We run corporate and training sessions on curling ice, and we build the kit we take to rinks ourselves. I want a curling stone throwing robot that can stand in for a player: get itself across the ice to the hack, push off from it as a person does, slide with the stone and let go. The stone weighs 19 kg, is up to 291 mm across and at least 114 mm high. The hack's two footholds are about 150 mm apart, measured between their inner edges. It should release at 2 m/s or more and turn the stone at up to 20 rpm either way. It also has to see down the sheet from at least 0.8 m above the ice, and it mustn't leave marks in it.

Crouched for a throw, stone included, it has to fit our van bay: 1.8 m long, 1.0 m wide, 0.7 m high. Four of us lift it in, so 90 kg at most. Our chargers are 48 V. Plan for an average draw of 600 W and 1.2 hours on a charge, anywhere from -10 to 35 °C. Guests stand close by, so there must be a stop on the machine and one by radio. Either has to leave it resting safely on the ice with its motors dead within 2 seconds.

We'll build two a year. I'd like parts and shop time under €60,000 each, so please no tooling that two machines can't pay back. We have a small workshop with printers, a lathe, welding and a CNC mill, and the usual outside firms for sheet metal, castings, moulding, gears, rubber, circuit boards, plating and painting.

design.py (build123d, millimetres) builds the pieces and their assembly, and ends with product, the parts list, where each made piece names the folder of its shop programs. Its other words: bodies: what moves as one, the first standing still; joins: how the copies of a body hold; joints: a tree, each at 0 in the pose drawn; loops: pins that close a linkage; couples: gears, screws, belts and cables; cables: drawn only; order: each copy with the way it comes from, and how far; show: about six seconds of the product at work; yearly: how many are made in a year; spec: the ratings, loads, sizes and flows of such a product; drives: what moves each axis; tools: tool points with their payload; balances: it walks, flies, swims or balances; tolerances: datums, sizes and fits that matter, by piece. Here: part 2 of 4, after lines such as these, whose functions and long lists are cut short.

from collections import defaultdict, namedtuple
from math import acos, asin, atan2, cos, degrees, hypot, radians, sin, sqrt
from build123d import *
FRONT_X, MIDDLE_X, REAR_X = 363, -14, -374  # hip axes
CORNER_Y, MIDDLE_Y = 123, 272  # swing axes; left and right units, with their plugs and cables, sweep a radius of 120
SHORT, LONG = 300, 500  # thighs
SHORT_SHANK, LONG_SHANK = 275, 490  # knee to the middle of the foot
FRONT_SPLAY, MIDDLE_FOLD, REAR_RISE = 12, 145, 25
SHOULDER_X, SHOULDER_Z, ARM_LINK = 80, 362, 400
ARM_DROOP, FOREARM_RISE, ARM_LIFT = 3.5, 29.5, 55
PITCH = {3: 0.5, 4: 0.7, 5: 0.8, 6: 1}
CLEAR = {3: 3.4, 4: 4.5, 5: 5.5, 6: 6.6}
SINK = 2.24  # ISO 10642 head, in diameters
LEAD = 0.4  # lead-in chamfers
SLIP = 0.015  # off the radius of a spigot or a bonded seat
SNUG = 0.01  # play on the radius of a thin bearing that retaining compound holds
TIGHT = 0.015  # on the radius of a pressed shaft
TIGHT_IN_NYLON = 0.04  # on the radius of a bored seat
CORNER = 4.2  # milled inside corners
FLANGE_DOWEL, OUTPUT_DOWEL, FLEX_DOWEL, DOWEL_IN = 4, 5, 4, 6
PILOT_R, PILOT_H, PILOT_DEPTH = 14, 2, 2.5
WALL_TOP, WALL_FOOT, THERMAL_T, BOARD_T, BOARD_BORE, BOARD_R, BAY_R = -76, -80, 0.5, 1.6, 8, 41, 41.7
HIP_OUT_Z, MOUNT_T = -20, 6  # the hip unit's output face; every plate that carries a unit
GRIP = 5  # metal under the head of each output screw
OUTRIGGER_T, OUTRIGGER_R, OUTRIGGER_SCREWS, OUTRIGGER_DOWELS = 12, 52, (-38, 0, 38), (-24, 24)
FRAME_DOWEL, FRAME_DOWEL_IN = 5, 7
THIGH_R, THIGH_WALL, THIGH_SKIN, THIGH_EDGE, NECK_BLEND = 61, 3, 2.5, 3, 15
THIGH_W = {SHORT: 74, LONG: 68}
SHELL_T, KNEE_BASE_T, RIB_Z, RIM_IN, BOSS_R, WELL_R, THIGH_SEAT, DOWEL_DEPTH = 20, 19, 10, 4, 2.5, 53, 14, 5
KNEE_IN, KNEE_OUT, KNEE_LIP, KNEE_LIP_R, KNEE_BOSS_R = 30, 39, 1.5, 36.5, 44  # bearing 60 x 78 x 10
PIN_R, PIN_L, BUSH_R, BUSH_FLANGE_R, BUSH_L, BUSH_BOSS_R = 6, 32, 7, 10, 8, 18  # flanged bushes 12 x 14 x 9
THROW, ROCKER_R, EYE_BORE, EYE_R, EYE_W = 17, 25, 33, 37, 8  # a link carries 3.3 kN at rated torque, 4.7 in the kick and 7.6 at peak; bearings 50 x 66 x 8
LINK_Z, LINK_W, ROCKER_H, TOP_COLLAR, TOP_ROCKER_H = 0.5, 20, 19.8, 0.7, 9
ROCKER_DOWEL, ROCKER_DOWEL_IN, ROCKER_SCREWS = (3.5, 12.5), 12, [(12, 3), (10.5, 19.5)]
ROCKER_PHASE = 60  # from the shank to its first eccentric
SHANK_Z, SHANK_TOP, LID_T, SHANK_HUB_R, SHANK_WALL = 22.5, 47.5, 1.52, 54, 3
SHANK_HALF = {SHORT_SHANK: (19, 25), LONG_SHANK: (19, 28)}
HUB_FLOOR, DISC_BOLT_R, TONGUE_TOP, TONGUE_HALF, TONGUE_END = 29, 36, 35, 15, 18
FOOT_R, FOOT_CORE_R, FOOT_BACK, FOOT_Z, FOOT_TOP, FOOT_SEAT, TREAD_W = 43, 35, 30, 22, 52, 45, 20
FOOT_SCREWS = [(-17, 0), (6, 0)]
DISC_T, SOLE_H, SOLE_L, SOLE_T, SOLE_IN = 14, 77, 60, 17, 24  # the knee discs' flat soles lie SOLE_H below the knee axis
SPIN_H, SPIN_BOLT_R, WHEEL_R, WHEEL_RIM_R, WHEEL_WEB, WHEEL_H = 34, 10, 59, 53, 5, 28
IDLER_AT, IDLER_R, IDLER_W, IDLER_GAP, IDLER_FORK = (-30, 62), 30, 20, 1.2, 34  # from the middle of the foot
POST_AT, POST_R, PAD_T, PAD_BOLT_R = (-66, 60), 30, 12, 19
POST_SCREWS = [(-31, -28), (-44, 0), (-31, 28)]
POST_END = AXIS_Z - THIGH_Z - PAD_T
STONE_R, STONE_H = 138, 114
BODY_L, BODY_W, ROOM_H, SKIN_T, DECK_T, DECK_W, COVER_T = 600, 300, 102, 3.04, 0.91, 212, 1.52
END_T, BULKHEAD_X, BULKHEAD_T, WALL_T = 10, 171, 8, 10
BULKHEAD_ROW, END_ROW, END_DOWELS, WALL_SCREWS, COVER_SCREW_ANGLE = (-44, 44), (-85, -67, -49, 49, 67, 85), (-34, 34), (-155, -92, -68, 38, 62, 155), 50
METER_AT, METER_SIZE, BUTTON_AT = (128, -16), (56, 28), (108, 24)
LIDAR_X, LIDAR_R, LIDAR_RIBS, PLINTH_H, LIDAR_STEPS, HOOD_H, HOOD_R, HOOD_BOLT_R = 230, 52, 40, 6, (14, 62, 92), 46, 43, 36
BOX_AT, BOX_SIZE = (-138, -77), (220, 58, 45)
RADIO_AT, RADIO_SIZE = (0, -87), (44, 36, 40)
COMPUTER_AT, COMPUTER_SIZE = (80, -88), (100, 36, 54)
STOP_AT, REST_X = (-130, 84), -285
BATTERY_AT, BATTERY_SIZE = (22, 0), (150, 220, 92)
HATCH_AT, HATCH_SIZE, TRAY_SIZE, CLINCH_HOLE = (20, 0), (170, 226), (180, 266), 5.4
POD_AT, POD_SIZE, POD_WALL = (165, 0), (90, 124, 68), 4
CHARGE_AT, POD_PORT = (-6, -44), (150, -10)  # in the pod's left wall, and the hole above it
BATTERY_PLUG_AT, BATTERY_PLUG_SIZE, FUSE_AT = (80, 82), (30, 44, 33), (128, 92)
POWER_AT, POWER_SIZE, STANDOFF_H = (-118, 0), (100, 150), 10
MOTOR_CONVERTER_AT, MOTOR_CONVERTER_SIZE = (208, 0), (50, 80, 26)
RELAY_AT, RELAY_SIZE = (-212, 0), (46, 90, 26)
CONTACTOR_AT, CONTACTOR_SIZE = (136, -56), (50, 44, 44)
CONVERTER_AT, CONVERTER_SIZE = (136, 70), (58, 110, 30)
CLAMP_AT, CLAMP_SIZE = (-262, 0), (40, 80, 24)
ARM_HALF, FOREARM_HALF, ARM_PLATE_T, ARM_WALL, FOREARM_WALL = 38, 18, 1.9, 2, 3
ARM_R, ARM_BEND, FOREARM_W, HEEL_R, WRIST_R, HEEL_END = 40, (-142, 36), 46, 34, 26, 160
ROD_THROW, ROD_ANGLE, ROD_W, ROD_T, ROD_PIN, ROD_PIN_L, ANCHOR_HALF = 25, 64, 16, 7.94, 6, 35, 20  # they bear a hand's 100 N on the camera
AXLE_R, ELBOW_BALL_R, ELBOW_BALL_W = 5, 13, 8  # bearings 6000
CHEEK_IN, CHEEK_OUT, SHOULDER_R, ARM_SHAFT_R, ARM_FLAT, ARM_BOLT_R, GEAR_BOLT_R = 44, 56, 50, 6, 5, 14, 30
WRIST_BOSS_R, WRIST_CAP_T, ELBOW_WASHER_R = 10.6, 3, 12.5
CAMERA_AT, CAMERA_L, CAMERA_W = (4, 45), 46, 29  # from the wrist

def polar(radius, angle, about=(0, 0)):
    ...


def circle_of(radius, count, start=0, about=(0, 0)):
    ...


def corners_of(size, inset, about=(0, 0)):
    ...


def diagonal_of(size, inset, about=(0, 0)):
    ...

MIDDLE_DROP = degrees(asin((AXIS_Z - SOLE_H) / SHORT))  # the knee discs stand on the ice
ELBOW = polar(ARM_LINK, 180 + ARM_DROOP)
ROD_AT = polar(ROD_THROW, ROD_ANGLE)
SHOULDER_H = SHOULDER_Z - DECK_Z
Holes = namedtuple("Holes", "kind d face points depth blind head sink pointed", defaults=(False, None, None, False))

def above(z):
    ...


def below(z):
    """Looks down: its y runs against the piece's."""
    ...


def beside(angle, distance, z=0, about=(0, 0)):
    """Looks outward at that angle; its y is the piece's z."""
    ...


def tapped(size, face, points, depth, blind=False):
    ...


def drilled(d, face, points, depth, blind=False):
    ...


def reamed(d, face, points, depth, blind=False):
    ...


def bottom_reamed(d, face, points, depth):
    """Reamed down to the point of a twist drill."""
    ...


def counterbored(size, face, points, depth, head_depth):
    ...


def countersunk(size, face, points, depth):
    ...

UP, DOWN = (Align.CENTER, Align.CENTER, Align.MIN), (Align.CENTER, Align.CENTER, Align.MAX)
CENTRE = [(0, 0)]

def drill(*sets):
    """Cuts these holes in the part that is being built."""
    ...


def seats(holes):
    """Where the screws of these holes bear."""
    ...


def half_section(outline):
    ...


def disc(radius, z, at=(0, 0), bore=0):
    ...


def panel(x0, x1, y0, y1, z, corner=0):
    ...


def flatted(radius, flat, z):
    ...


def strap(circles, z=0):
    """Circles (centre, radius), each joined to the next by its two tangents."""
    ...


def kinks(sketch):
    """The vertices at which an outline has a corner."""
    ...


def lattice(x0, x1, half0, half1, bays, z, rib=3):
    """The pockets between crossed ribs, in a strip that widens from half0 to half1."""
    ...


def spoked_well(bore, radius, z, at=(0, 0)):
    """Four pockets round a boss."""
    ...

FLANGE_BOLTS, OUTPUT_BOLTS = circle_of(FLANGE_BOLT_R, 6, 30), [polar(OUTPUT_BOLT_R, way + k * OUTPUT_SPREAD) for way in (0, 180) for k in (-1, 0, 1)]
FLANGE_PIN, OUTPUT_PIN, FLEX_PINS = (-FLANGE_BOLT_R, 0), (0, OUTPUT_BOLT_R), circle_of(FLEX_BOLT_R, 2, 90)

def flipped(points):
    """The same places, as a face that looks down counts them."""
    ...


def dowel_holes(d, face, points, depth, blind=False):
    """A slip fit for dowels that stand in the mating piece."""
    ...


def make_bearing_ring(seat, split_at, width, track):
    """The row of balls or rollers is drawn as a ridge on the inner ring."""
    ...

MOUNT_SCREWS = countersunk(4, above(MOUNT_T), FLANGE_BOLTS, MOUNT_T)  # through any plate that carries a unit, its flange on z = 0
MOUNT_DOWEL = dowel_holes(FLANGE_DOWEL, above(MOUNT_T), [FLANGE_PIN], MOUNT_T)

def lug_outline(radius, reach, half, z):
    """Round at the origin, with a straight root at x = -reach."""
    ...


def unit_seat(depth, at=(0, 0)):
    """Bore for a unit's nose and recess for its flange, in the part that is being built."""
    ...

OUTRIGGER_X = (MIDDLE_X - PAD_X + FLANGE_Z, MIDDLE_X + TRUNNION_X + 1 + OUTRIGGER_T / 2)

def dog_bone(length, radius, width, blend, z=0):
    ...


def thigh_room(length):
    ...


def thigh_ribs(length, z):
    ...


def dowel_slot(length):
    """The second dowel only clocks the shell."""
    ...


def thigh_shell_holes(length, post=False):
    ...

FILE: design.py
def make_thigh_shell(length, post=False):
    """The half on the shank's side; it holds the knee's bearing and, at the hip, a short thigh's bush or a long thigh's second bearing."""
    knee = (length, 0)
    with BuildPart() as shell:
        extrude(dog_bone(length, THIGH_R, THIGH_W[length], NECK_BLEND), SHELL_T)
        fillet(shell.edges().group_by(Axis.Z)[-1], THIGH_EDGE)
        extrude(thigh_room(length), RIB_Z, mode=Mode.SUBTRACT)
        extrude(thigh_ribs(length, 0), SHELL_T - THIGH_SKIN, mode=Mode.SUBTRACT)
        extrude(disc(KNEE_BOSS_R, SHELL_T, knee), KNEE_LIP)
        extrude(disc(KNEE_OUT - TIGHT, 0, knee), SHELL_T, mode=Mode.SUBTRACT)
        extrude(disc(KNEE_LIP_R, SHELL_T, knee), KNEE_LIP, mode=Mode.SUBTRACT)
        if length == LONG:
            extrude(disc(KNEE_OUT - TIGHT, 0), SHELL_T, mode=Mode.SUBTRACT)  # the hip rocker's bearing, which keeps the links' pull out of the fork
        else:
            pockets = [pocket for pocket in spoked_well(BUSH_BOSS_R, WELL_R, 0).faces() if pocket.center().X > 0 or not post]
            extrude(pockets, SHELL_T - THIGH_SKIN, mode=Mode.SUBTRACT)
            extrude(disc(BUSH_R, RIB_Z), BUSH_L + 0.5, mode=Mode.SUBTRACT)
        extrude(dowel_slot(length), DOWEL_DEPTH, mode=Mode.SUBTRACT)
        drill(*thigh_shell_holes(length, post))
    return shell.part


def make_front_thigh_shell():
    return make_thigh_shell(SHORT, post=True)


def make_middle_thigh_shell():
    return make_thigh_shell(SHORT)


def make_long_thigh_shell():
    return make_thigh_shell(LONG)


def make_link(length):
    with BuildPart() as link:
        extrude(dog_bone(length, EYE_R, LINK_W, 30), EYE_W)
        with Locations((0, 0), (length, 0)):
            Hole(EYE_BORE + SNUG)
    return link.part


def make_short_link():
    return make_link(SHORT)


def make_long_link():
    return make_link(LONG)


EYE_SEAT = SHELL_T - LINK_Z - EYE_W
MAIN_ROCKER_HOLES = [counterbored(5, above(ROCKER_H), OUTPUT_BOLTS, ROCKER_H, ROCKER_H - GRIP), tapped(4, above(ROCKER_H), ROCKER_SCREWS, 9, blind=True),
                     reamed(2 * (PIN_R - TIGHT), above(ROCKER_H), CENTRE, ROCKER_H), reamed(8 - 2 * TIGHT, above(ROCKER_H), [ROCKER_DOWEL], ROCKER_DOWEL_IN, blind=True),
                     dowel_holes(OUTPUT_DOWEL, below(0), flipped([OUTPUT_PIN]), DOWEL_DEPTH, blind=True)]
TOP_ROCKER_HOLES = [counterbored(4, above(TOP_ROCKER_H), ROCKER_SCREWS, TOP_ROCKER_H, 4.4), reamed(2 * PIN_R, above(TOP_ROCKER_H), CENTRE, TOP_ROCKER_H),
                    dowel_holes(8, above(TOP_ROCKER_H), [ROCKER_DOWEL], TOP_ROCKER_H)]


def make_main_rocker():
    """Flange and first eccentric; at the knee and at the rear hip the flange is the journal."""
    with BuildPart() as rocker:
        extrude(disc(KNEE_IN, 0), SHELL_T - RIB_Z)
        extrude(disc(KNEE_IN + 2, SHELL_T - RIB_Z), 1)
        extrude(disc(ROCKER_R + 2, EYE_SEAT, (THROW, 0)), -1)
        extrude(disc(ROCKER_R - SNUG, EYE_SEAT, (THROW, 0)), ROCKER_H - EYE_SEAT)
        extrude(disc(PILOT_R, 0), PILOT_DEPTH, mode=Mode.SUBTRACT)
        chamfer(rocker.edges().group_by(Axis.Z)[0] + rocker.edges().group_by(Axis.Z)[-1], LEAD)
        drill(*MAIN_ROCKER_HOLES)
    return rocker.part


def make_top_rocker():
    """Second eccentric, a quarter turn on: it carries the knee through the first one's dead points."""
    with BuildPart() as rocker:
        extrude(disc(ROCKER_R + 2, 0, (0, THROW)), TOP_COLLAR)
        extrude(disc(ROCKER_R - SNUG, 0, (0, THROW)), TOP_ROCKER_H)
        chamfer(rocker.edges().group_by(Axis.Z)[-1], LEAD)
        drill(*TOP_ROCKER_HOLES)
    return rocker.part


def make_rocker_bush():
    """Carries the free end of a pair of rockers; it is sold oversize for an H7 seat."""
    bore, outside = PIN_R + 0.02, BUSH_R + 0.02
    with BuildPart() as bush:
        revolve(half_section([(bore, 1, LEAD), (BUSH_FLANGE_R, 1), (BUSH_FLANGE_R, 0), (outside, 0), (outside, -BUSH_L, LEAD), (bore, -BUSH_L)]), Axis.Z)
    return bush.part


# ================================================================ Shanks, feet, wheels and sliders
def shank_outline(length, z):
    (root, tip), end = SHANK_HALF[length], length - FOOT_BACK
    with BuildSketch(above(z)) as outline:
        Circle(SHANK_HUB_R)
        Polygon((0, -root), (end, -tip), (end, tip), (0, root), align=None)
        fillet([v for v in kinks(outline) if v.X < SHANK_HUB_R], NECK_BLEND)
    return outline.sketch


def shank_bays(length):
    """Where the lattice begins and ends, and its number of crosses."""
    return SHANK_HUB_R + 7, length - FOOT_BACK - 9, 3 if length == SHORT_SHANK else 6


def lid_screws(length):
    first, last, bays = shank_bays(length)
    return [(last + 4, 0)] + [(first + (last - first) * (k + 0.5) / bays, 0) for k in range(1, bays, 3)] + [(first - 4, 0)] * (length == LONG_SHANK)


DISC_BOLTS = circle_of(DISC_BOLT_R, 8)


def hub_bolts(length):
    return DISC_BOLTS if length == SHORT_SHANK else DISC_BOLTS[1::2]


def shank_holes(length):
    hub = above(HUB_FLOOR).rotated((0, 0, ROCKER_PHASE))
    return [tapped(5, hub, OUTPUT_BOLTS, HUB_FLOOR - SHELL_T), reamed(OUTPUT_DOWEL, hub, flipped([OUTPUT_PIN]), HUB_FLOOR - SHELL_T), tapped(4, above(SHANK_TOP), hub_bolts(length), 10, blind=True),
            tapped(3, above(SHANK_TOP), lid_screws(length), 8, blind=True), tapped(5, above(TONGUE_TOP), [(length + x, y) for x, y in FOOT_SCREWS], TONGUE_TOP - SHANK_Z)]


def make_shank(length):
    (root, tip), end = SHANK_HALF[length], length - FOOT_BACK
    first, last, bays = shank_bays(length)
    with BuildPart() as shank:
        extrude(shank_outline(length, SHANK_Z), SHANK_TOP - SHANK_Z)
        with BuildSketch(above(SHANK_Z)) as tongue:
            add(panel(end - 5, length + TONGUE_END, -TONGUE_HALF, TONGUE_HALF, 0))
            add(panel(end - 5, end, -tip + 1, tip - 1, 0))
            fillet([v for v in tongue.vertices() if abs(abs(v.Y) - TONGUE_HALF) < 0.01 and v.X > end - 1], CORNER)
        extrude(amount=TONGUE_TOP - SHANK_Z)
        extrude(disc(KNEE_IN + 2, SHANK_Z), SHELL_T - SHANK_Z)
        extrude(disc(PILOT_R - SLIP, SHELL_T), -PILOT_H)
        halves = [root + (tip - root) * x / end - SHANK_WALL for x in (first, last)]
        extrude(lattice(first, last, *halves, bays, SHANK_Z + 2), SHANK_TOP, mode=Mode.SUBTRACT)
        extrude(disc(DISC_BOLT_R - 4, HUB_FLOOR), SHANK_TOP, mode=Mode.SUBTRACT)
        extrude(spoked_well(DISC_BOLT_R + 4, SHANK_HUB_R - SHANK_WALL, SHANK_Z + 3), SHANK_TOP, mode=Mode.SUBTRACT)
        drill(*shank_holes(length))
    return shank.part


def make_short_shank():
    return make_shank(SHORT_SHANK)


def make_long_shank():
    return make_shank(LONG_SHANK)


def make_shank_lid(length):
    with BuildPart() as lid:
        extrude(shank_outline(length, 0), LID_T)
        drill(drilled(CLEAR[4], above(LID_T), hub_bolts(length), LID_T), drilled(CLEAR[3], above(LID_T), lid_screws(length), LID_T))
    return lid.part


def make_short_shank_lid():
    return make_shank_lid(SHORT_SHANK)


def make_long_shank_lid():
    return make_shank_lid(LONG_SHANK)


TREAD_Z, TREAD_START = (FOOT_Z + FOOT_TOP - TREAD_W) / 2, -16
FOOT_HOLES = Holes("drill", CLEAR[5], above(FOOT_TOP), FOOT_SCREWS, FOOT_TOP - FOOT_Z, head=(10, FOOT_TOP - FOOT_SEAT))


def make_foot():
    with BuildPart() as foot:
        extrude(disc(FOOT_R - 2, FOOT_Z), FOOT_TOP - FOOT_Z)
        fillet(foot.edges().filter_by(GeomType.CIRCLE), 3)
        extrude(panel(-FOOT_R, 0.3 - FOOT_BACK, -FOOT_R, FOOT_R, FOOT_Z), FOOT_TOP, mode=Mode.SUBTRACT)
        with BuildSketch(above(TREAD_Z - 0.2)):  # groove for the tread
            add(disc(FOOT_R, 0, bore=FOOT_CORE_R))
            add(panel(-FOOT_R, TREAD_START - 0.2, -FOOT_R, FOOT_R, 0), mode=Mode.SUBTRACT)
        extrude(amount=TREAD_W + 0.4, mode=Mode.SUBTRACT)
        with BuildSketch(above(FOOT_Z)):  # pocket for the shank's tongue
            side = [(-FOOT_BACK, TONGUE_HALF + 5), (5 - FOOT_BACK, TONGUE_HALF + 0.3), (TONGUE_END + 0.3, TONGUE_HALF + 0.3)]
            Polygon(*[(x, -y) for x, y in side], *side[::-1], align=None)
        extrude(amount=TONGUE_TOP - FOOT_Z, mode=Mode.SUBTRACT)
        drill(FOOT_HOLES)
    return foot.part


def make_foot_tread():
    with BuildPart() as tread:
        with BuildSketch():
            add(disc(FOOT_R, 0, bore=FOOT_CORE_R))
            add(panel(-FOOT_R, TREAD_START, -FOOT_R, FOOT_R, 0), mode=Mode.SUBTRACT)
            with Locations(*[polar(FOOT_R, a) for a in range(-96, 97, 12)]):
                Circle(1.5, mode=Mode.SUBTRACT)
        extrude(amount=TREAD_W)
    return tread.part


DISC_SCREWS = counterbored(4, above(DISC_T), DISC_BOLTS, DISC_T, 6)


def make_right_knee_disc():
    """Its sole lies flat on the ice while the leg kneels, and reaches in under the shank's hub."""
    with BuildPart() as plain:  # the sole toward -x
        extrude(lug_outline(SHANK_HUB_R, SOLE_H, SOLE_L / 2, -SOLE_IN), SOLE_IN + DISC_T)
        fillet(plain.edges().group_by(Axis.X)[0], PAD_EDGE)
        extrude(panel(SOLE_T - SOLE_H, SOLE_H, -SOLE_H, SOLE_H, -SOLE_IN), SOLE_IN, mode=Mode.SUBTRACT)
    with BuildPart() as slider:
        add(Rot(0, 0, -90 - MIDDLE_DROP - MIDDLE_FOLD) * plain.part)
        drill(DISC_SCREWS)
    return slider.part


def make_left_knee_disc():
    return mirror(make_right_knee_disc(), Plane.XZ)


PAD_EDGE = 4
PAD_SCREWS = counterbored(4, above(PAD_T), circle_of(PAD_BOLT_R, 3), PAD_T, 7)


def make_slider_pad():
    with BuildPart() as pad:
        Cylinder(POST_R, PAD_T, align=UP)
        fillet(pad.edges().group_by(Axis.Z)[-1], PAD_EDGE)
        drill(PAD_SCREWS)
    return pad.part


POST_SEAT = SHELL_T + 11
POST_HOLES = Holes("drill", CLEAR[5], above(POST_END), POST_SCREWS, POST_END - SHELL_T, head=(10.5, POST_END - POST_SEAT))


def make_right_slider_post():
    """Stands on the ice behind the hip while the leg grips the stone."""
    root = (-42, 4)
    toward = degrees(atan2(root[1] - POST_AT[1], root[0] - POST_AT[0]))
    with BuildPart() as post:
        extrude(strap([(POST_AT, POST_R - 2), (root, 18)], SHELL_T), 75)
        split(bisect_by=Plane((*polar(POST_R, toward, POST_AT), SHELL_T + 58), z_dir=(*polar(1, toward), 1)), keep=Keep.BOTTOM)
        with BuildSketch(above(SHELL_T)) as sole:
            Circle(THIGH_R)
            add(panel(-23, THIGH_R, -THIGH_R, THIGH_R, 0), mode=Mode.SUBTRACT)
            fillet(kinks(sole), 4)
        extrude(amount=POST_SEAT - SHELL_T)
        extrude(disc(POST_R, SHELL_T, POST_AT), POST_END - SHELL_T)
        extrude(disc(12, POST_END, POST_AT), -20, mode=Mode.SUBTRACT)
        extrude(disc(POST_R - 6, POST_SEAT, POST_AT), POST_END - 14 - POST_SEAT, mode=Mode.SUBTRACT)
        drill(POST_HOLES, drilled(5, above(POST_END), circle_of(PAD_BOLT_R, 3, 0, POST_AT), 10))
    return post.part


def make_left_slider_post():
    return mirror(make_right_slider_post(), Plane.XZ)


IDLER_SCREWS = Holes("drill", CLEAR[5], above(IDLER_FORK), FOOT_SCREWS, IDLER_FORK, head=(10, IDLER_FORK - 13))
IDLER_Z = (IDLER_FORK - IDLER_W) / 2


def make_right_idler_fork():
    with BuildPart() as fork:
        with BuildSketch():
            horns = [((0, 0), 30), (IDLER_AT, 13), ((-105, -4), 10)]
            add(strap(horns + horns[:1]))
            Polygon(*[centre for centre, _ in horns], align=None)
        extrude(amount=IDLER_FORK)
        split(bisect_by=Plane((-62, 0, IDLER_FORK), z_dir=(-1, 0, 2)), keep=Keep.BOTTOM)
        extrude(disc(IDLER_R + 2, IDLER_Z - IDLER_GAP, IDLER_AT), IDLER_W + 2 * IDLER_GAP, mode=Mode.SUBTRACT)
        extrude(strap([((-45, 4), 18), ((-75, 0), 10)]), 20, mode=Mode.SUBTRACT)
        drill(IDLER_SCREWS, drilled(8.4, above(IDLER_FORK), [IDLER_AT], IDLER_FORK))
    return fork.part


def make_left_idler_fork():
    return mirror(make_right_idler_fork(), Plane.XZ)


WHEEL_FOOT = WHEEL_WEB - WHEEL_H
SPIN_WHEEL = [(5, WHEEL_WEB), (WHEEL_RIM_R, WHEEL_WEB, 0.8), (WHEEL_RIM_R, WHEEL_WEB - TREAD_W), (WHEEL_R - 2, WHEEL_WEB - TREAD_W), (WHEEL_R - 2, WHEEL_FOOT, 1),
              (WHEEL_RIM_R - 3, WHEEL_FOOT, LEAD), (WHEEL_RIM_R - 3, 0), (5, 0)]
WHEEL_SCREWS = countersunk(4, above(WHEEL_WEB), circle_of(SPIN_BOLT_R + 1, 3), WHEEL_WEB)


def make_spin_wheel():
    with BuildPart() as wheel:
        revolve(half_section(SPIN_WHEEL), Axis.Z)
        for at in circle_of(34, 6):
            extrude(disc(12, WHEEL_WEB, at), -3, mode=Mode.SUBTRACT)
        drill(WHEEL_SCREWS)
    return wheel.part


def make_wheel_tread():
    with BuildPart() as tread:
        with BuildSketch():
            add(disc(WHEEL_R, 0, bore=WHEEL_RIM_R + 0.05))
            with PolarLocations(WHEEL_R, 36):
                Circle(1.2, mode=Mode.SUBTRACT)
        extrude(amount=TREAD_W)
    return tread.part


SPIN_MOTOR_SCREWS = drilled(CLEAR[4], above(3), DISC_BOLTS[1::2], 3)
SPIN_THREADS = tapped(4, above(SPIN_H), WHEEL_SCREWS.points, 8)


def make_spin_motor_case():
    with BuildPart() as case:
        revolve(half_section([(0, 0), (DISC_BOLT_R + 5, 0), (DISC_BOLT_R + 5, 3), (28, 3), (28, SPIN_H - 3, 1), (16.1, SPIN_H - 3), (16.1, SPIN_H - 10), (0, SPIN_H - 10)]), Axis.Z)
        drill(SPIN_MOTOR_SCREWS)
    return case.part


def make_spin_motor_output():
    with BuildPart() as output:
        extrude(disc(16, SPIN_H), -10)
        extrude(disc(5 - SLIP, SPIN_H), 4)
        drill(SPIN_THREADS)
    return output.part


# ================================================================ Body
CORNERS = [(-CORNER_Y, 0), (CORNER_Y, 0)]
END_X, COVER_L = BODY_L / 2 - END_T / 2, BODY_L / 2 - BULKHEAD_X
END_MID, END_BAND = MOUNT_T - END_T / 2, MOUNT_T / 2


def rim_threads(row, middle, band):
    """Round a cross plate: for top and belly plate, and for the corner covers."""
    flat = [tapped(4, beside(a, ROOM_H / 2, middle), [(u, 0) for u in row], 10.5, blind=True) for a in (90, 270)]
    return flat + [tapped(3, beside(way + a, ROOM_H / 2, band, at), CENTRE, 5.5, blind=True) for way, at in zip((180, 0), CORNERS) for a in (-COVER_SCREW_ANGLE, COVER_SCREW_ANGLE)]


END_SCREWS, END_UNIT_DOWELS = (holes._replace(points=[(side * (CORNER_Y + x), y) for side in (-1, 1) for x, y in holes.points]) for holes in (MOUNT_SCREWS, MOUNT_DOWEL))
END_PINS = [bottom_reamed(FRAME_DOWEL, beside(a, ROOM_H / 2, END_MID), [(u, 0) for u in END_DOWELS], FRAME_DOWEL_IN) for a in (90, 270)]
END_THREADS, BULKHEAD_THREADS = rim_threads(END_ROW, END_MID, END_BAND), rim_threads(BULKHEAD_ROW, BULKHEAD_T / 2, BULKHEAD_T / 2)


def make_end_plate():
    with BuildPart() as plate:
        extrude(strap([(at, ROOM_H / 2) for at in CORNERS], MOUNT_T), -END_T)
        for at in CORNERS:
            unit_seat(END_T, at)
        extrude(panel(-66, 66, -36, 36, MOUNT_T - 3, 10), -END_T, mode=Mode.SUBTRACT)
        drill(END_SCREWS, END_UNIT_DOWELS, *END_THREADS, *END_PINS)
    return plate.part


def make_bulkhead():
    with BuildPart() as plate:
        extrude(strap([(at, ROOM_H / 2) for at in CORNERS]), BULKHEAD_T)
        for x0, x1 in ((-136, -42), (-28, 28), (42, 136)):
            extrude(panel(x0, x1, -39, 39, 0, 12), BULKHEAD_T, mode=Mode.SUBTRACT)
        drill(*BULKHEAD_THREADS)
    return plate.part


WALL_BOLTS = drilled(CLEAR[5], below(0), [(x, y) for x in OUTRIGGER_X for y in OUTRIGGER_SCREWS], WALL_T)
WALL_DOWELS = dowel_holes(FRAME_DOWEL, below(0), [(x, y) for x in OUTRIGGER_X for y in OUTRIGGER_DOWELS], WALL_T)
WALL_THREADS = [tapped(4, beside(90 * side, ROOM_H / 2, WALL_T / 2), [(-side * x, 0) for x in WALL_SCREWS], 10.5, blind=True) for side in (-1, 1)]


def make_left_wall():
    """Its outer face is on top."""
    with BuildPart() as wall:
        extrude(panel(-BULKHEAD_X, BULKHEAD_X, -ROOM_H / 2, ROOM_H / 2, 0), WALL_T)
        for x0, x1 in ((-163, OUTRIGGER_X[0] - 14), (OUTRIGGER_X[1] + 14, 163)):
            extrude(panel(x0, x1, -36, 36, 0, 7), WALL_T - 2.5, mode=Mode.SUBTRACT)
        extrude(panel(MIDDLE_X - 30, MIDDLE_X + 30, -45, 45, 0, 10), WALL_T, mode=Mode.SUBTRACT)  # the middle hip's plug swings through here
        drill(WALL_BOLTS, WALL_DOWELS, *WALL_THREADS)
    return wall.part


def make_right_wall():
    plain = make_left_wall()
    with BuildPart() as wall:
        add(plain)
        with BuildSketch():
            with Locations(METER_AT):
                RectangleRounded(*METER_SIZE, CORNER)
            with Locations(BUTTON_AT):
                Circle(8.1)
        extrude(amount=WALL_T, mode=Mode.SUBTRACT)
    return wall.part


CROSS_BOLTS = [(side * x, y) for side in (-1, 1) for x, row in ((BULKHEAD_X + BULKHEAD_T / 2, BULKHEAD_ROW), (END_X, END_ROW)) for y in row]
EDGE_BOLTS = [(x, side * (BODY_W - WALL_T) / 2) for x in WALL_SCREWS for side in (-1, 1)]
BATTERY_BOLTS, POD_BOLTS = corners_of(BATTERY_SIZE, 15), [(-37, 0), (30, -54), (30, 54)]
TRAY_BOLTS = [(HATCH_AT[0] + x, side * (TRAY_SIZE[1] / 2 - 10)) for x in (-70, 0, 70) for side in (-1, 1)]
FLOOR_UNITS = {"Contactor": (CONTACTOR_AT, diagonal_of(CONTACTOR_SIZE, 6)), "Converter": (CONVERTER_AT, diagonal_of(CONVERTER_SIZE, 8)),
               "Shunt regulator": (CLAMP_AT, diagonal_of(CLAMP_SIZE, 8)), "Motor converter": (MOTOR_CONVERTER_AT, diagonal_of(MOTOR_CONVERTER_SIZE, 8)),
               "Safety relay": (RELAY_AT, diagonal_of(RELAY_SIZE, 8))}
CONTROLLER_SIZE = (BOX_SIZE[0] - 40, BOX_SIZE[1] - 10, BOX_SIZE[2] - 10)
DECK_UNITS = {"Motion controller": (BOX_AT, diagonal_of(CONTROLLER_SIZE, 12)), "Wireless unit": (RADIO_AT, diagonal_of(RADIO_SIZE, 8)),
              "Vision computer": (COMPUTER_AT, diagonal_of(COMPUTER_SIZE, 10))}
POWER_BOLTS = corners_of(POWER_SIZE, 6) + [at for side in (-1, 1) for at in ((side * 16, 0), (POWER_SIZE[0] / 2 - 6, side * 18), (0, side * (POWER_SIZE[1] / 2 - 6)))]
BATTERY_PLUG_BOLTS = [(0, side * (BATTERY_PLUG_SIZE[1] / 2 - 6)) for side in (-1, 1)]
BOX_BOLTS = [(side * (BOX_SIZE[0] / 2 - 8), 0) for side in (-1, 1)]
ARM_BASE_BOLTS = [(x, y) for x in (-42, 68) for y in (-28, 28)]
LIDAR_BOLTS = circle_of(38, 3)
CABLE_PORT, LEG_PORT = 16, 30  # a leg's port passes the plugs for the power board
REAR_PORT, MIDDLE_PORT, FRONT_PORT, SPIN_PORT = (-198, 84), (-150, 120), (198, 84), (247, 22)
LEG_PORTS = [(x, side * y) for x, y in (REAR_PORT, MIDDLE_PORT, FRONT_PORT) for side in (-1, 1)]
BELLY_PORTS = [SPIN_PORT, *flipped([SPIN_PORT]), POD_PORT]
SKIN_DOWELS = drilled(FRAME_DOWEL + 0.1, above(SKIN_T), [(side * END_X, y) for side in (-1, 1) for y in END_DOWELS], SKIN_T)
DECK_PORTS = [BOX_AT, RADIO_AT, COMPUTER_AT, (LIDAR_X, 0), (-90, 68)]


def skin_plate(*holes, hatch=False):
    with BuildPart() as plate:
        with BuildSketch():
            Rectangle(BODY_L, 2 * CORNER_Y - 1)
            Rectangle(2 * BULKHEAD_X - 1, BODY_W)
            if hatch:
                with Locations(HATCH_AT):
                    RectangleRounded(*HATCH_SIZE, 6, mode=Mode.SUBTRACT)
        extrude(amount=SKIN_T)
        drill(drilled(CLEAR[4], above(SKIN_T), CROSS_BOLTS + EDGE_BOLTS, SKIN_T), SKIN_DOWELS, *holes)
    return plate.part


def unit_bolts(units):
    return [(at[0] + x, at[1] + y) for at, bolts in units for x, y in bolts]


CLINCH_NUTS = TRAY_BOLTS + unit_bolts([(POD_AT, POD_BOLTS)])


def make_belly_plate():
    face = above(SKIN_T)
    return skin_plate(drilled(CLEAR[4], face, unit_bolts(FLOOR_UNITS.values()), SKIN_T), drilled(CLEAR[3], face, unit_bolts([(POWER_AT, POWER_BOLTS)]), SKIN_T),
                      drilled(CABLE_PORT, face, BELLY_PORTS, SKIN_T), drilled(LEG_PORT, face, LEG_PORTS, SKIN_T), drilled(CLINCH_HOLE, face, CLINCH_NUTS, SKIN_T), hatch=True)


def make_battery_tray():
    """Comes off with the battery on it, which draws out of its plug; the hatch then gives a hand the fuses, the plugs and the outriggers' screws."""
    with BuildPart() as tray:
        with BuildSketch():
            with Locations(HATCH_AT):
                RectangleRounded(*TRAY_SIZE, 8)
        extrude(amount=SKIN_T)
        drill(drilled(CLEAR[4], above(SKIN_T), TRAY_BOLTS + unit_bolts([(BATTERY_AT, BATTERY_BOLTS)]), SKIN_T))
    return tray.part


POD_FACE = beside(90, POD_SIZE[1] / 2)
POD_SCREWS = Holes("drill", CLEAR[4] + 0.3, below(-POD_SIZE[2]), POD_BOLTS, POD_SIZE[2], head=(9, POD_SIZE[2] - 4))


def make_belly_pod():
    """The black case under the front of the belly. It holds the charging socket."""
    length, width, height = POD_SIZE
    with BuildPart() as pod:
        Box(*POD_SIZE, align=DOWN)
        fillet(pod.edges().filter_by_position(Axis.Z, -height, -1), 4)
        Box(length - 2 * POD_WALL, width - 2 * POD_WALL, height - POD_WALL, align=DOWN, mode=Mode.SUBTRACT)
        for at in POD_BOLTS:
            extrude(disc(7, 0, at), 2 - height)
        drill(POD_SCREWS, drilled(16.4, POD_FACE, [CHARGE_AT], POD_WALL))
    return pod.part


def make_fuse_holder():
    with BuildPart() as holder:
        revolve(half_section([(0, 9), (5.5, 9, 0.8), (5.5, 3), (7.5, 3, 0.5), (7.5, 0), (6, 0), (6, -10), (5, -10), (5, -26), (0, -26)]), Axis.Z)
    return holder.part


def make_charging_socket():
    """Its flange bears on the back of the wall; its pins are not drawn."""
    with BuildPart() as socket:
        revolve(half_section([(0, 1), (6.6, 1), (6.6, 11.5), (8, 11.5, LEAD), (8, 0), (9.5, 0), (9.5, -2.5), (8, -2.5), (8, -7.5), (0, -7.5)]), Axis.Z)
    return socket.part


def deck_holes(t):
    bolts = unit_bolts([*DECK_UNITS.values(), (BOX_AT, BOX_BOLTS), ((SHOULDER_X, 0), ARM_BASE_BOLTS), ((LIDAR_X, 0), LIDAR_BOLTS), ((REST_X, 0), CENTRE), (BATTERY_PLUG_AT, BATTERY_PLUG_BOLTS)])
    return [drilled(CLEAR[4], above(t), bolts, t), drilled(CABLE_PORT, above(t), DECK_PORTS, t), drilled(22.3, above(t), [STOP_AT], t), drilled(12.4, above(t), [FUSE_AT], t)]


def make_top_plate():
    return skin_plate(*deck_holes(SKIN_T))


def make_deck():
    with BuildPart() as deck:
        extrude(panel(-BODY_L / 2, BODY_L / 2, -DECK_W / 2, DECK_W / 2, 0, 4), DECK_T)
        drill(drilled(CLEAR[4], above(DECK_T), CROSS_BOLTS, DECK_T), *deck_holes(DECK_T))
    return deck.part


COVER_R = ROOM_H / 2 + COVER_T
COVER_ROWS = (BULKHEAD_T / 2, COVER_L - MOUNT_T + END_BAND)
CORNER_COVER_HOLES = [drilled(3.8, beside(a, COVER_R), [(0, z) for z in COVER_ROWS], COVER_T + 0.2) for a in (-COVER_SCREW_ANGLE, COVER_SCREW_ANGLE)]


def make_corner_cover():
    with BuildPart() as cover:
        extrude(disc(COVER_R, 0, bore=ROOM_H / 2), COVER_L)
        split(bisect_by=Plane.YZ)
        drill(*CORNER_COVER_HOLES)
    return cover.part


POWER_SCREWS = drilled(3.2, above(BOARD_T), POWER_BOLTS, BOARD_T)


def make_power_board():
    with BuildPart() as board:
        Box(*POWER_SIZE, BOARD_T, align=UP)
        drill(POWER_SCREWS)
    return board.part


def foot_threads(points):
    return tapped(4, below(0), flipped(points), 11)


def make_cased_unit(size, bolts, fins=0):
    """A bought unit in a case, screwed on from below; its sockets are not drawn."""
    with BuildPart() as unit:
        Box(*size, align=UP)
        fillet(unit.edges().filter_by(Axis.Z), 3)
        if fins:
            with Locations((0, 0, size[2])), GridLocations(size[0] / (fins + 1), 1, fins, 1):
                Box(size[0] / (fins + 1) / 2, size[1], size[2] / 4, align=DOWN, mode=Mode.SUBTRACT)
        drill(foot_threads(bolts))
    return unit.part


BATTERY_PLUG_THREADS = tapped(4, above(0), BATTERY_PLUG_BOLTS, 8)


def make_battery():
    """Its socket lies at the bottom of a well in one top corner; the contacts are not drawn."""
    case = make_cased_unit(BATTERY_SIZE, BATTERY_BOLTS)
    x, y = (BATTERY_PLUG_AT[k] - BATTERY_AT[k] - BATTERY_PLUG_SIZE[k] / 2 - 2 for k in (0, 1))
    with BuildPart() as battery:
        add(case)
        extrude(panel(x, BATTERY_SIZE[0], y, BATTERY_SIZE[1], ROOM_H + SKIN_T - BATTERY_PLUG_SIZE[2], 3), ROOM_H, mode=Mode.SUBTRACT)
    return battery.part


def make_battery_plug():
    """Hangs under the top plate and mates as the tray goes in, so the battery has no leads."""
    with BuildPart() as plug:
        Box(*BATTERY_PLUG_SIZE, align=DOWN)
        chamfer(plug.edges().group_by(Axis.Z)[0], 2)
        drill(BATTERY_PLUG_THREADS)
    return plug.part


def make_vision_computer():
    case = make_cased_unit(COMPUTER_SIZE, DECK_UNITS["Vision computer"][1], fins=12)
    with BuildPart() as computer:
        add(case)
        with BuildSketch(beside(0, COMPUTER_SIZE[0] / 2, 22)):  # its panel of sockets
            with GridLocations(15, 11, 2, 3):
                Rectangle(12, 6)
        extrude(amount=-3, mode=Mode.SUBTRACT)
    return computer.part


def make_controller_cover():
    with BuildPart() as cover:
        Box(*BOX_SIZE, align=UP)
        fillet(cover.edges().filter_by_position(Axis.Z, 1, BOX_SIZE[2]), 5)
        Box(BOX_SIZE[0] - 5, BOX_SIZE[1] - 5, BOX_SIZE[2] - 2.5, align=UP, mode=Mode.SUBTRACT)
        for x, y in BOX_BOLTS:
            extrude(panel(x - 6, x + 6, -6, 6, 0), BOX_SIZE[2] - 2)
        drill(drilled(5, below(0), BOX_BOLTS, 10))
    return cover.part


def make_lidar_plinth():
    with BuildPart() as plinth:
        extrude(panel(-LIDAR_R + 6, LIDAR_R + 6, -LIDAR_R - 2, LIDAR_R + 2, 0, 14), PLINTH_H)
        chamfer(plinth.edges().group_by(Axis.Z)[-1], 1.5)
        drill(drilled(CLEAR[4] + 0.3, above(PLINTH_H), LIDAR_BOLTS, PLINTH_H), drilled(50, above(PLINTH_H), CENTRE, PLINTH_H))
    return plinth.part


HOOD_BOLTS, IMU_SIZE, HOOD_SOLE = circle_of(HOOD_BOLT_R, 3, 60), (44, 44, 30), 4
IMU_BOLTS = diagonal_of(IMU_SIZE, 8)
HOOD_THREADS = tapped(4, above(LIDAR_STEPS[2]), HOOD_BOLTS, 10)
HOOD_SCREWS = counterbored(4, above(HOOD_H), HOOD_BOLTS, HOOD_H, HOOD_H - HOOD_SOLE)
IMU_SCREWS = countersunk(4, below(0), flipped(IMU_BOLTS), HOOD_SOLE)


def lidar_grooves(z):
    """Between the cooling ribs."""
    with BuildSketch(above(z)) as grooves:
        with PolarLocations(LIDAR_R, LIDAR_RIBS, 180 / LIDAR_RIBS):
            Rectangle(6, 3)
    return grooves.sketch


def make_lidar_base():
    with BuildPart() as base:
        Cylinder(LIDAR_R, LIDAR_STEPS[0], align=UP)
        extrude(lidar_grooves(0), LIDAR_STEPS[0] - 3, mode=Mode.SUBTRACT)
        drill(foot_threads(LIDAR_BOLTS))
    return base.part


def make_lidar_cap():
    with BuildPart() as cap:
        extrude(disc(LIDAR_R, LIDAR_STEPS[1]), LIDAR_STEPS[2] - LIDAR_STEPS[1])
        fillet(cap.edges().group_by(Axis.Z)[-1], 6)
        extrude(lidar_grooves(LIDAR_STEPS[2]), -14, mode=Mode.SUBTRACT)
        drill(HOOD_THREADS)
    return cap.part

def make_sensor_hood():
    """Carries the inertial unit on top of the lidar, under a round roof."""
    with BuildPart() as hood:
        extrude(disc(HOOD_R, HOOD_H), -7)
        fillet(hood.edges().group_by(Axis.Z)[-1], 2)
        extrude(disc(HOOD_R, 0), HOOD_SOLE)
        for at in HOOD_BOLTS:
            extrude(disc(6, 0, at), HOOD_H - 4)
        drill(HOOD_SCREWS, IMU_SCREWS)
    return hood.part


def make_battery_meter():
    with BuildPart() as meter:
        with BuildSketch():
            RectangleRounded(*METER_SIZE, CORNER)
        extrude(amount=-16)
        Box(METER_SIZE[0] + 5, METER_SIZE[1] + 5, 2, align=UP)
        with Locations((0, 0, -2.5)):
            Box(METER_SIZE[0] + 1, 8, 3, align=DOWN)  # snap tabs
    return meter.part


def make_power_button():
    with BuildPart() as button:
        revolve(half_section([(0, 4), (6, 4, 0.5), (6, 2), (9.5, 2, 1), (9.5, 0), (8, 0), (8, -26), (0, -26)]), Axis.Z)
    return button.part


def make_stop_button():
    with BuildPart() as button:
        revolve(half_section([(0, 32), (20, 32, 4), (20, 20), (10, 18), (10, 10), (15, 10, 2), (15, 0), (11, 0), (11, -44), (0, -44)]), Axis.Z)
    return button.part


def make_panel_nut(thread, flats, height):
    with BuildPart() as nut:
        with BuildSketch():
            RegularPolygon(flats / 2, 6, major_radius=False)
            Circle(thread / 2, mode=Mode.SUBTRACT)
        extrude(amount=height)
    return nut.part


CLIP_X, CLIP_H = (90, 155, 220), 4.2
CLIP_Y = THIGH_W[SHORT] / 2 + CLIP_H


def make_cable_clip():
    with BuildPart() as clip:
        Box(18, 18, 2, align=UP)
        Box(5, 8, 8, align=UP)
        extrude(beside(0, 0, CLIP_H) * disc(2.2, 0), 3, both=True, mode=Mode.SUBTRACT)
    return clip.part


def make_grommet(wall, port=CABLE_PORT):
    r = port / 2
    with BuildPart() as grommet:
        revolve(half_section([(r - 2, -2), (r + 2, -2, 0.8), (r + 2, 0), (r, 0), (r, wall), (r + 2, wall), (r + 2, wall + 2, 0.8), (r - 2, wall + 2)]), Axis.Z)
    return grommet.part


# ================================================================ Camera arm
def along(a, b, share, across):
    """A point so far from a to b, and so far to the left of that line."""
    way = degrees(atan2(b[1] - a[1], b[0] - a[0]))
    return polar(across, way + 90, (a[0] + (b[0] - a[0]) * share, a[1] + (b[1] - a[1]) * share))


def arm_outline(radius, z=0):
    return strap([((0, 0), radius), (ARM_BEND, radius), (ELBOW, radius)], z)


ARM_SEAM, TAPPING_PILOT, ARM_BOSS_R = -212, 2.3, 4
ARM_SCREWS = [along(a, b, share, side * (ARM_R - ARM_BOSS_R - 0.5)) for a, b, share in (((0, 0), ARM_BEND, 0.45), (ARM_BEND, ELBOW, 0.15), (ARM_BEND, ELBOW, 0.36), (ARM_BEND, ELBOW, 1)) for side in (-1, 1)]
ARM_HUB_BOLTS, ARM_STUB_R = circle_of(ARM_BOLT_R, 3), 8.5


def make_arm_plate():
    with BuildPart() as plate:
        with BuildSketch():
            add(arm_outline(ARM_R))
            add(strap([(ELBOW, 26), ((ELBOW[0] - 45, ELBOW[1]), 10)]))
        extrude(amount=ARM_PLATE_T)
        face = above(ARM_PLATE_T)
        drill(drilled(CLEAR[3], face, ARM_SCREWS, ARM_PLATE_T), drilled(CLEAR[4], face, ARM_HUB_BOLTS, ARM_PLATE_T),
              drilled(2 * ARM_STUB_R + 0.4, face, CENTRE, ARM_PLATE_T), drilled(CLEAR[5], face, [ELBOW], ARM_PLATE_T), drilled(ROD_PIN + 1, face, [ROD_AT], ARM_PLATE_T))
    return plate.part


def arm_shell(x0, x1, slot, slot_half):
    """A length of the wall between the two arm plates."""
    with BuildPart() as shell:
        with BuildSketch():
            add(arm_outline(ARM_R))
            add(arm_outline(ARM_R - ARM_WALL), mode=Mode.SUBTRACT)
            with Locations(*ARM_SCREWS):
                Circle(ARM_BOSS_R)
            add(panel(x0, x1, -100, 100, 0), mode=Mode.INTERSECT)
        extrude(amount=ARM_HALF, both=True)
        extrude(arm_outline(ARM_R - ARM_WALL - 0.2), ARM_HALF - 14, both=True, mode=Mode.SUBTRACT)  # the rod passes between the bosses
        extrude(slot, slot_half, both=True, mode=Mode.SUBTRACT)
        for at in ARM_SCREWS:
            extrude(disc(TAPPING_PILOT / 2, 0, at), ARM_HALF, both=True, mode=Mode.SUBTRACT)
    return shell.part


def make_arm_front_shell():
    return arm_shell(ARM_SEAM + 0.3, 100, panel(-36, 60, -60, 29, 0), ANCHOR_HALF + 2)


def make_arm_rear_shell():
    return arm_shell(-500, ARM_SEAM - 0.3, strap([((ELBOW[0] + 2, ELBOW[1] + 40), 30), ((ARM_SEAM, 70), 30)]), FOREARM_HALF + ARM_PLATE_T + 3.5)


SHOULDER_HUB = [(ARM_FLAT, CHEEK_IN), (ARM_STUB_R, CHEEK_IN, LEAD), (ARM_STUB_R, ARM_HALF), (19, ARM_HALF, LEAD), (19, ARM_HALF - 8), (9, ARM_HALF - 8),
                (9, 8 - ARM_HALF), (19, 8 - ARM_HALF), (19, -ARM_HALF, LEAD), (ARM_STUB_R, -ARM_HALF), (ARM_STUB_R, -CHEEK_IN, LEAD), (ARM_FLAT, -CHEEK_IN)]
SHOULDER_HUB_HOLES = [tapped(4, above(ARM_HALF), ARM_HUB_BOLTS, 8), tapped(4, below(-ARM_HALF), ARM_HUB_BOLTS, 8)]
ARM_FLAT_END = 20 - CHEEK_IN


def make_shoulder_hub():
    with BuildPart() as hub:
        revolve(half_section(SHOULDER_HUB), Axis.Z)
        extrude(flatted(ARM_SHAFT_R, ARM_FLAT + SLIP, -CHEEK_IN), 2 * CHEEK_IN, mode=Mode.SUBTRACT)
        extrude(disc(ARM_SHAFT_R, ARM_FLAT_END), 2 * CHEEK_IN, mode=Mode.SUBTRACT)
        drill(*SHOULDER_HUB_HOLES)
    return hub.part


ARM_BALL_R, ARM_BALL_W, GEAR_W = 14, 8, 32  # bearings 6001
ARM_SHAFT_END = -CHEEK_OUT - 22
SHOULDER_SHAFT = [(0, CHEEK_OUT), (8, CHEEK_OUT, LEAD), (8, CHEEK_IN + ARM_BALL_W), (ARM_SHAFT_R - SLIP, CHEEK_IN + ARM_BALL_W), (ARM_SHAFT_R - SLIP, ARM_SHAFT_END, 0.8), (0, ARM_SHAFT_END)]


def make_shoulder_shaft():
    with BuildPart() as shaft:
        revolve(half_section(SHOULDER_SHAFT), Axis.Z)
        extrude(panel(ARM_FLAT, 10, -10, 10, ARM_SHAFT_END), ARM_FLAT_END + 1 - ARM_SHAFT_END, mode=Mode.SUBTRACT)
    return shaft.part


GEAR_BOLTS = circle_of(GEAR_BOLT_R, 4, 45)
GEAR_SCREWS = drilled(CLEAR[4], below(-CHEEK_OUT - GEAR_W), GEAR_BOLTS, GEAR_W)
ANCHOR_HOLE = reamed(ROD_PIN - 2 * TIGHT, above(ANCHOR_HALF), [ROD_AT], 2 * ANCHOR_HALF)
SHOULDER_SEAT_R, ELBOW_SEAT_R = ARM_BALL_R - TIGHT_IN_NYLON, ELBOW_BALL_R - TIGHT_IN_NYLON
CAP_T = 10
CAP_SCREWS = counterbored(4, above(CHEEK_OUT + CAP_T), GEAR_BOLTS, CAP_T, CAP_T - 4)


def make_arm_base():
    """Two cheeks for the shoulder's bearings and, between them, the fork that anchors the rod."""
    with BuildPart() as base:
        with BuildSketch():
            Circle(SHOULDER_R)
            Polygon((-55, -SHOULDER_H), (85, -SHOULDER_H), polar(SHOULDER_R, 20), polar(SHOULDER_R, 177), align=None)
        extrude(amount=CHEEK_OUT, both=True)
        extrude(panel(-100, 100, 11 - SHOULDER_H, 100, 0), CHEEK_IN, both=True, mode=Mode.SUBTRACT)
        extrude(panel(0, 56, -SHOULDER_H, -ARM_R - 6, 0), CHEEK_IN, both=True)
        extrude(strap([(ROD_AT, 8), ((23, 2), 11.5), ((26, -52), 20)]), ANCHOR_HALF, both=True)
        extrude(strap([(ROD_AT, ROD_W / 2 + 2), (polar(30, 140, ROD_AT), 24)]), ROD_T / 2 + 0.4, both=True, mode=Mode.SUBTRACT)
        extrude(disc(ROD_PIN / 2 + 1, CHEEK_IN, ROD_AT), CHEEK_OUT, mode=Mode.SUBTRACT)  # way in for the rod's pin
        extrude(disc(SHOULDER_SEAT_R, CHEEK_IN), CHEEK_OUT, mode=Mode.SUBTRACT)
        extrude(disc(SHOULDER_SEAT_R, -CHEEK_IN), -CHEEK_OUT, mode=Mode.SUBTRACT)
        drill(ANCHOR_HOLE, drilled(5, above(CHEEK_OUT), GEAR_BOLTS, 10), drilled(5, below(-CHEEK_OUT), GEAR_BOLTS, 10), drilled(5, beside(270, SHOULDER_H), ARM_BASE_BOLTS, 9.5))
    return base.part


def make_shoulder_cap():
    with BuildPart() as cap:
        extrude(disc(SHOULDER_R - 2, CHEEK_OUT), CAP_T)
        fillet(cap.edges().group_by(Axis.Z)[-1], 5)
        extrude(disc(ARM_BALL_R - 0.3, CHEEK_OUT), CHEEK_IN + ARM_BALL_W + 0.3 - CHEEK_OUT)
        extrude(disc(ARM_BALL_R - 3, CHEEK_OUT + 0.6), -CAP_T, mode=Mode.SUBTRACT)
        drill(CAP_SCREWS)
    return cap.part


ARM_MOTOR_END, ARM_MOTOR_DROP = -108, 20


def make_arm_motor_case():
    with BuildPart() as case:
        extrude(disc(38, -CHEEK_OUT), -GEAR_W)
        extrude(beside(180, 26, -CHEEK_OUT - GEAR_W / 2) * disc(GEAR_W / 2 - 0.5, 0, (ARM_MOTOR_DROP, 0)), -ARM_MOTOR_END - 26)
        extrude(disc(11.1, -CHEEK_OUT), 6 - GEAR_W, mode=Mode.SUBTRACT)
        extrude(disc(ARM_BALL_R - 0.1, -CHEEK_OUT, bore=11.1), CHEEK_OUT - CHEEK_IN - ARM_BALL_W - 0.3)  # its pilot keeps the bearing in
        drill(GEAR_SCREWS)
    return case.part


def make_arm_motor_output():
    with BuildPart() as output:
        extrude(disc(11, -CHEEK_OUT), 6 - GEAR_W)
        extrude(flatted(ARM_SHAFT_R, ARM_FLAT + SLIP, -CHEEK_OUT), 6 - GEAR_W, mode=Mode.SUBTRACT)
    return output.part


ELBOW_AXLE = [(0, ARM_HALF), (AXLE_R - SLIP, ARM_HALF, LEAD), (AXLE_R - SLIP, -ARM_HALF, LEAD), (0, -ARM_HALF)]
ELBOW_AXLE_HOLES = [tapped(5, face, CENTRE, 12, blind=True) for face in (above(ARM_HALF), below(-ARM_HALF))]


def make_elbow_axle():
    with BuildPart() as axle:
        revolve(half_section(ELBOW_AXLE), Axis.Z)
        drill(*ELBOW_AXLE_HOLES)
    return axle.part


ROD_HOLES = reamed(ROD_PIN + 0.03, above(ROD_T), [(0, 0), ELBOW], ROD_T)


def make_arm_rod():
    """Closes the parallelogram that keeps the camera level."""
    with BuildPart() as rod:
        extrude(strap([((0, 0), ROD_W / 2), (ELBOW, ROD_W / 2)]), ROD_T)
        drill(ROD_HOLES)
    return rod.part


WRIST, FOREARM_KINK, FOREARM_RIBS = (ARM_LINK, 0), (ARM_LINK - 50, 16), (0, HEEL_END, 230, 300, 370)
HEEL_PIN = polar(ROD_THROW, ROD_ANGLE - FOREARM_RISE)
HEEL_HOLE = reamed(ROD_PIN - 2 * TIGHT, above(FOREARM_HALF), [HEEL_PIN], 2 * FOREARM_HALF)
FOREARM_SCREWS = [along((0, 0), FOREARM_KINK, share, side * (FOREARM_W / 2 - ARM_BOSS_R - 0.5)) for share, side in ((0.33, 1), (0.55, 1), (0.55, -1), (0.92, 1), (0.92, -1))] + [(-24, 0)]


def forearm_outline(inset=0):
    with BuildSketch() as outline:
        add(strap([(at, FOREARM_W / 2 - inset) for at in ((0, 0), FOREARM_KINK, WRIST)]))
        Circle(HEEL_R - inset)
        with Locations(WRIST):
            Circle(WRIST_R - inset)
    return outline.sketch


def make_forearm_plate():
    with BuildPart() as plate:
        extrude(forearm_outline(), ARM_PLATE_T)
        drill(drilled(CLEAR[3], above(ARM_PLATE_T), FOREARM_SCREWS, ARM_PLATE_T), drilled(22, above(ARM_PLATE_T), [(0, 0), WRIST], ARM_PLATE_T))
    return plate.part


def forearm_wall(x0, x1):
    with BuildSketch() as wall:
        add(forearm_outline())
        for start, end in zip(FOREARM_RIBS, FOREARM_RIBS[1:]):
            add(forearm_outline(FOREARM_WALL) & panel(start + FOREARM_WALL, end - FOREARM_WALL, -100, 100, 0), mode=Mode.SUBTRACT)
        Circle(HEEL_R)
        with Locations(WRIST):
            Circle(WRIST_R)
        with Locations(*FOREARM_SCREWS):
            Circle(ARM_BOSS_R)
            Circle(TAPPING_PILOT / 2, mode=Mode.SUBTRACT)
        add(panel(x0, x1, -100, 100, 0), mode=Mode.INTERSECT)
    return wall.sketch


def make_forearm_heel():
    with BuildPart() as heel:
        extrude(forearm_wall(-HEEL_R - 1, HEEL_END - 0.3), FOREARM_HALF, both=True)
        with BuildSketch():  # the rod swings in this slot
            room = ROD_W / 2 + 1
            add(disc(room, 0, HEEL_PIN))
            Polygon(polar(room, 180, HEEL_PIN), (12, -HEEL_R - 2), (HEEL_END - 12, -HEEL_R - 2), polar(room, 64, HEEL_PIN), align=None)
        extrude(amount=ROD_T / 2 + 0.4, both=True, mode=Mode.SUBTRACT)
        extrude(disc(AXLE_R + 4, 0), FOREARM_HALF, both=True, mode=Mode.SUBTRACT)
        drill(HEEL_HOLE)
        for side in (-1, 1):
            extrude(disc(ELBOW_SEAT_R, side * FOREARM_HALF), -side * ELBOW_BALL_W, mode=Mode.SUBTRACT)
    return heel.part


LEVEL_WRIST = Pos(*WRIST) * Rot(0, 0, -FOREARM_RISE)
SHELF_Y, SHELF_T = CAMERA_AT[1] - CAMERA_W / 2, 14
CAMERA_BOLTS = [(CAMERA_AT[0] + 18, z) for z in (-9, 9)]
CAMERA_SCREWS = Holes("drill", CLEAR[3], beside(270, 30), CAMERA_BOLTS, 30 + SHELF_Y, head=(6.6, 30 + SHELF_Y - SHELF_T))
CAMERA_THREADS = tapped(3, beside(270, -SHELF_Y), CAMERA_BOLTS, 8)


def make_forearm_shell():
    """Ends in the wrist, with the camera's shelf."""
    with BuildPart() as shell:
        extrude(forearm_wall(HEEL_END + 0.3, 2 * ARM_LINK), FOREARM_HALF, both=True)
        extrude(LEVEL_WRIST * panel(-6, 46, -8, SHELF_Y, 0, 4), FOREARM_HALF - 2, both=True)
        extrude(disc(WRIST_BOSS_R, 0, WRIST), FOREARM_HALF + 4, both=True)
        drill(CAMERA_SCREWS._replace(face=Plane(LEVEL_WRIST * CAMERA_SCREWS.face.location)))
    return shell.part


def make_wrist_cap():
    with BuildPart() as cap:
        extrude(disc(WRIST_R - 3, 0, bore=WRIST_BOSS_R + 0.2), WRIST_CAP_T)
        fillet(cap.edges().group_by(Axis.Z)[-1], 1.5)
    return cap.part


def make_camera():
    with BuildPart() as camera:
        with Locations(CAMERA_AT):
            Box(CAMERA_L, CAMERA_W, CAMERA_W)
        chamfer(camera.edges().filter_by(Axis.X), 1.5)
        drill(CAMERA_THREADS)
    return camera.part


def make_camera_lens():
    """C-mount lens with its iris and focus rings."""
    with BuildPart() as lens:
        revolve(half_section([(0, 0), (12.7, 0), (12.7, 8), (14, 8), (14, 22), (15.5, 22), (15.5, 31), (14, 31), (14, 36), (15.5, 36), (15.5, 46), (14, 46), (14, 52),
                              (17, 55), (17, 66), (14.5, 66), (13, 61), (0, 62)]), Axis.Z)
    return lens.part


REST_H = 21


def make_arm_rest():
    with BuildPart() as rest:
        Cylinder(10, REST_H, align=UP)
        fillet(rest.edges().group_by(Axis.Z)[-1], 3)
        drill(foot_threads(CENTRE))
    return rest.part


# ================================================================ The stone
def make_stone():
    with BuildPart() as stone:
        Cylinder(STONE_R, STONE_H, align=UP)
        fillet(stone.edges().filter_by(GeomType.CIRCLE), 40)
    return stone.part


def make_stone_handle():
    with BuildPart() as handle:
        revolve(half_section([(0, STONE_H), (95, STONE_H), (95, STONE_H + 9, 4), (0, STONE_H + 15)]), Axis.Z)
        with BuildLine(Plane.XZ) as grip:
            FilletPolyline((58, STONE_H + 5), (58, STONE_H + 50), (-58, STONE_H + 50), radius=22)
        with BuildSketch(above(STONE_H + 5)):
            with Locations((58, 0)):
                Circle(13)
        sweep(path=grip.line)
    return handle.part


# ================================================================ Fasteners
def make_screw(standard, d, length):
    """The origin is where the head bears; on a countersunk screw, its top."""
    r, tip = d / 2, [(d / 2, -length, 0.1 * d), (0, -length)]
    if standard == "ISO4762":
        head, top, key = {3: 2.75, 4: 3.5, 5: 4.25}[d], d, {3: 2.5, 4: 3, 5: 4}[d]
        outline = [(0, top), (head, top, 0.1 * d), (head, 0), (r, 0)]
    elif standard == "ISO10642":
        top, key = 0, {3: 2, 4: 2.5, 5: 3}[d]
        outline = [(0, 0), (SINK * r, 0), (r, r - SINK * r)]
    elif standard == "TAPPING":
        top, key, tip = 2.4, 2, [(r, 0.8 * d - length), (0.1 * d, -length), (0, -length)]
        outline = [(0, top), (1.8, top), (2.75, 1.4), (2.75, 0), (r, 0)]
    else:
        top, key = 0.55 * d, {3: 2, 4: 2.5, 5: 3, 6: 4, 8: 5}[d]
        head = {3: 2.85, 4: 3.8, 5: 4.75, 6: 5.25, 8: 7}[d]
        outline = [(0, top), (0.44 * head, top), (0.9 * head, 0.22 * d), (head, 0.08 * d), (head, 0), (r, 0)]
    with BuildPart() as screw:
        revolve(half_section(outline + tip), Axis.Z)
        with BuildSketch(above(top)):
            RegularPolygon(key / 2, 6, major_radius=False)
        extrude(amount=-0.45 * d, mode=Mode.SUBTRACT)
    return screw.part


def make_clinch_nut():
    with BuildPart() as nut:
        revolve(half_section([(2, 2), (3.95, 2), (3.95, 0), (CLINCH_HOLE / 2, 0), (CLINCH_HOLE / 2, -0.9), (2, -0.9)]), Axis.Z)
    return nut.part


KNEE_PIN_THREAD = tapped(6, above(PIN_L), CENTRE, 12)


def make_pin(d, length, *holes):
    with BuildPart() as pin:
        Cylinder(d / 2, length, align=UP)
        chamfer(pin.edges().filter_by(GeomType.CIRCLE), min(0.1 * d, 0.6))
        drill(*holes)
    return pin.part


# ================================================================ List of pieces
SOFT_ALLOY, HARD_ALLOY, SHEET_ALLOY, STEEL = "aluminium 6061-T6", "aluminium 7075-T6", "aluminium 5052-H32", "alloy steel 42CrMo4"
RED, BLACK, SILVER, NYLON = "#c4202c paint", "#1c1d20 paint", "aluminium", "#222328 plastic"
pieces, shapes = {}, {}


def made(name, shape, material, finish, **more):
    pieces[name], shapes[name] = {"folder": name.lower().replace(" ", "_"), "material": material, "finish": finish, **more}, shape


def bought(name, shape, sold_as, material=None, finish=None, grams=None, **more):
    facts = {"bought": sold_as, "material": material, "finish": finish, "grams": grams, **more}
    pieces[name], shapes[name] = {key: value for key, value in facts.items() if value}, shape


def thread(male, d, pitch, z0, z1):
    return [{"male": male, "d": d, "pitch": pitch, "from": [0, 0, z0], "to": [0, 0, z1]}]


def threads_of(holes):
    return [{"male": False, "d": holes.d, "pitch": PITCH[holes.d], "from": list(at.position), "to": list((at * Pos(0, 0, -holes.depth)).position)} for at in seats(holes)]


def bearing(name, sold_as, bore, split_at, outside, width, grams=None):
    facts, track = ("bearing steel", "ground steel") if grams else (None, None), 0.2 * width * bool(grams)
    bought(f"{name} inner ring", lambda: make_bearing_ring(bore / 2, split_at / 2, width, track), sold_as, *facts, grams and round(0.42 * grams))
    bought(f"{name} outer ring", lambda: make_bearing_ring(outside / 2, split_at / 2 + 0.05, width, track), sold_as, *facts, grams and round(0.58 * grams))
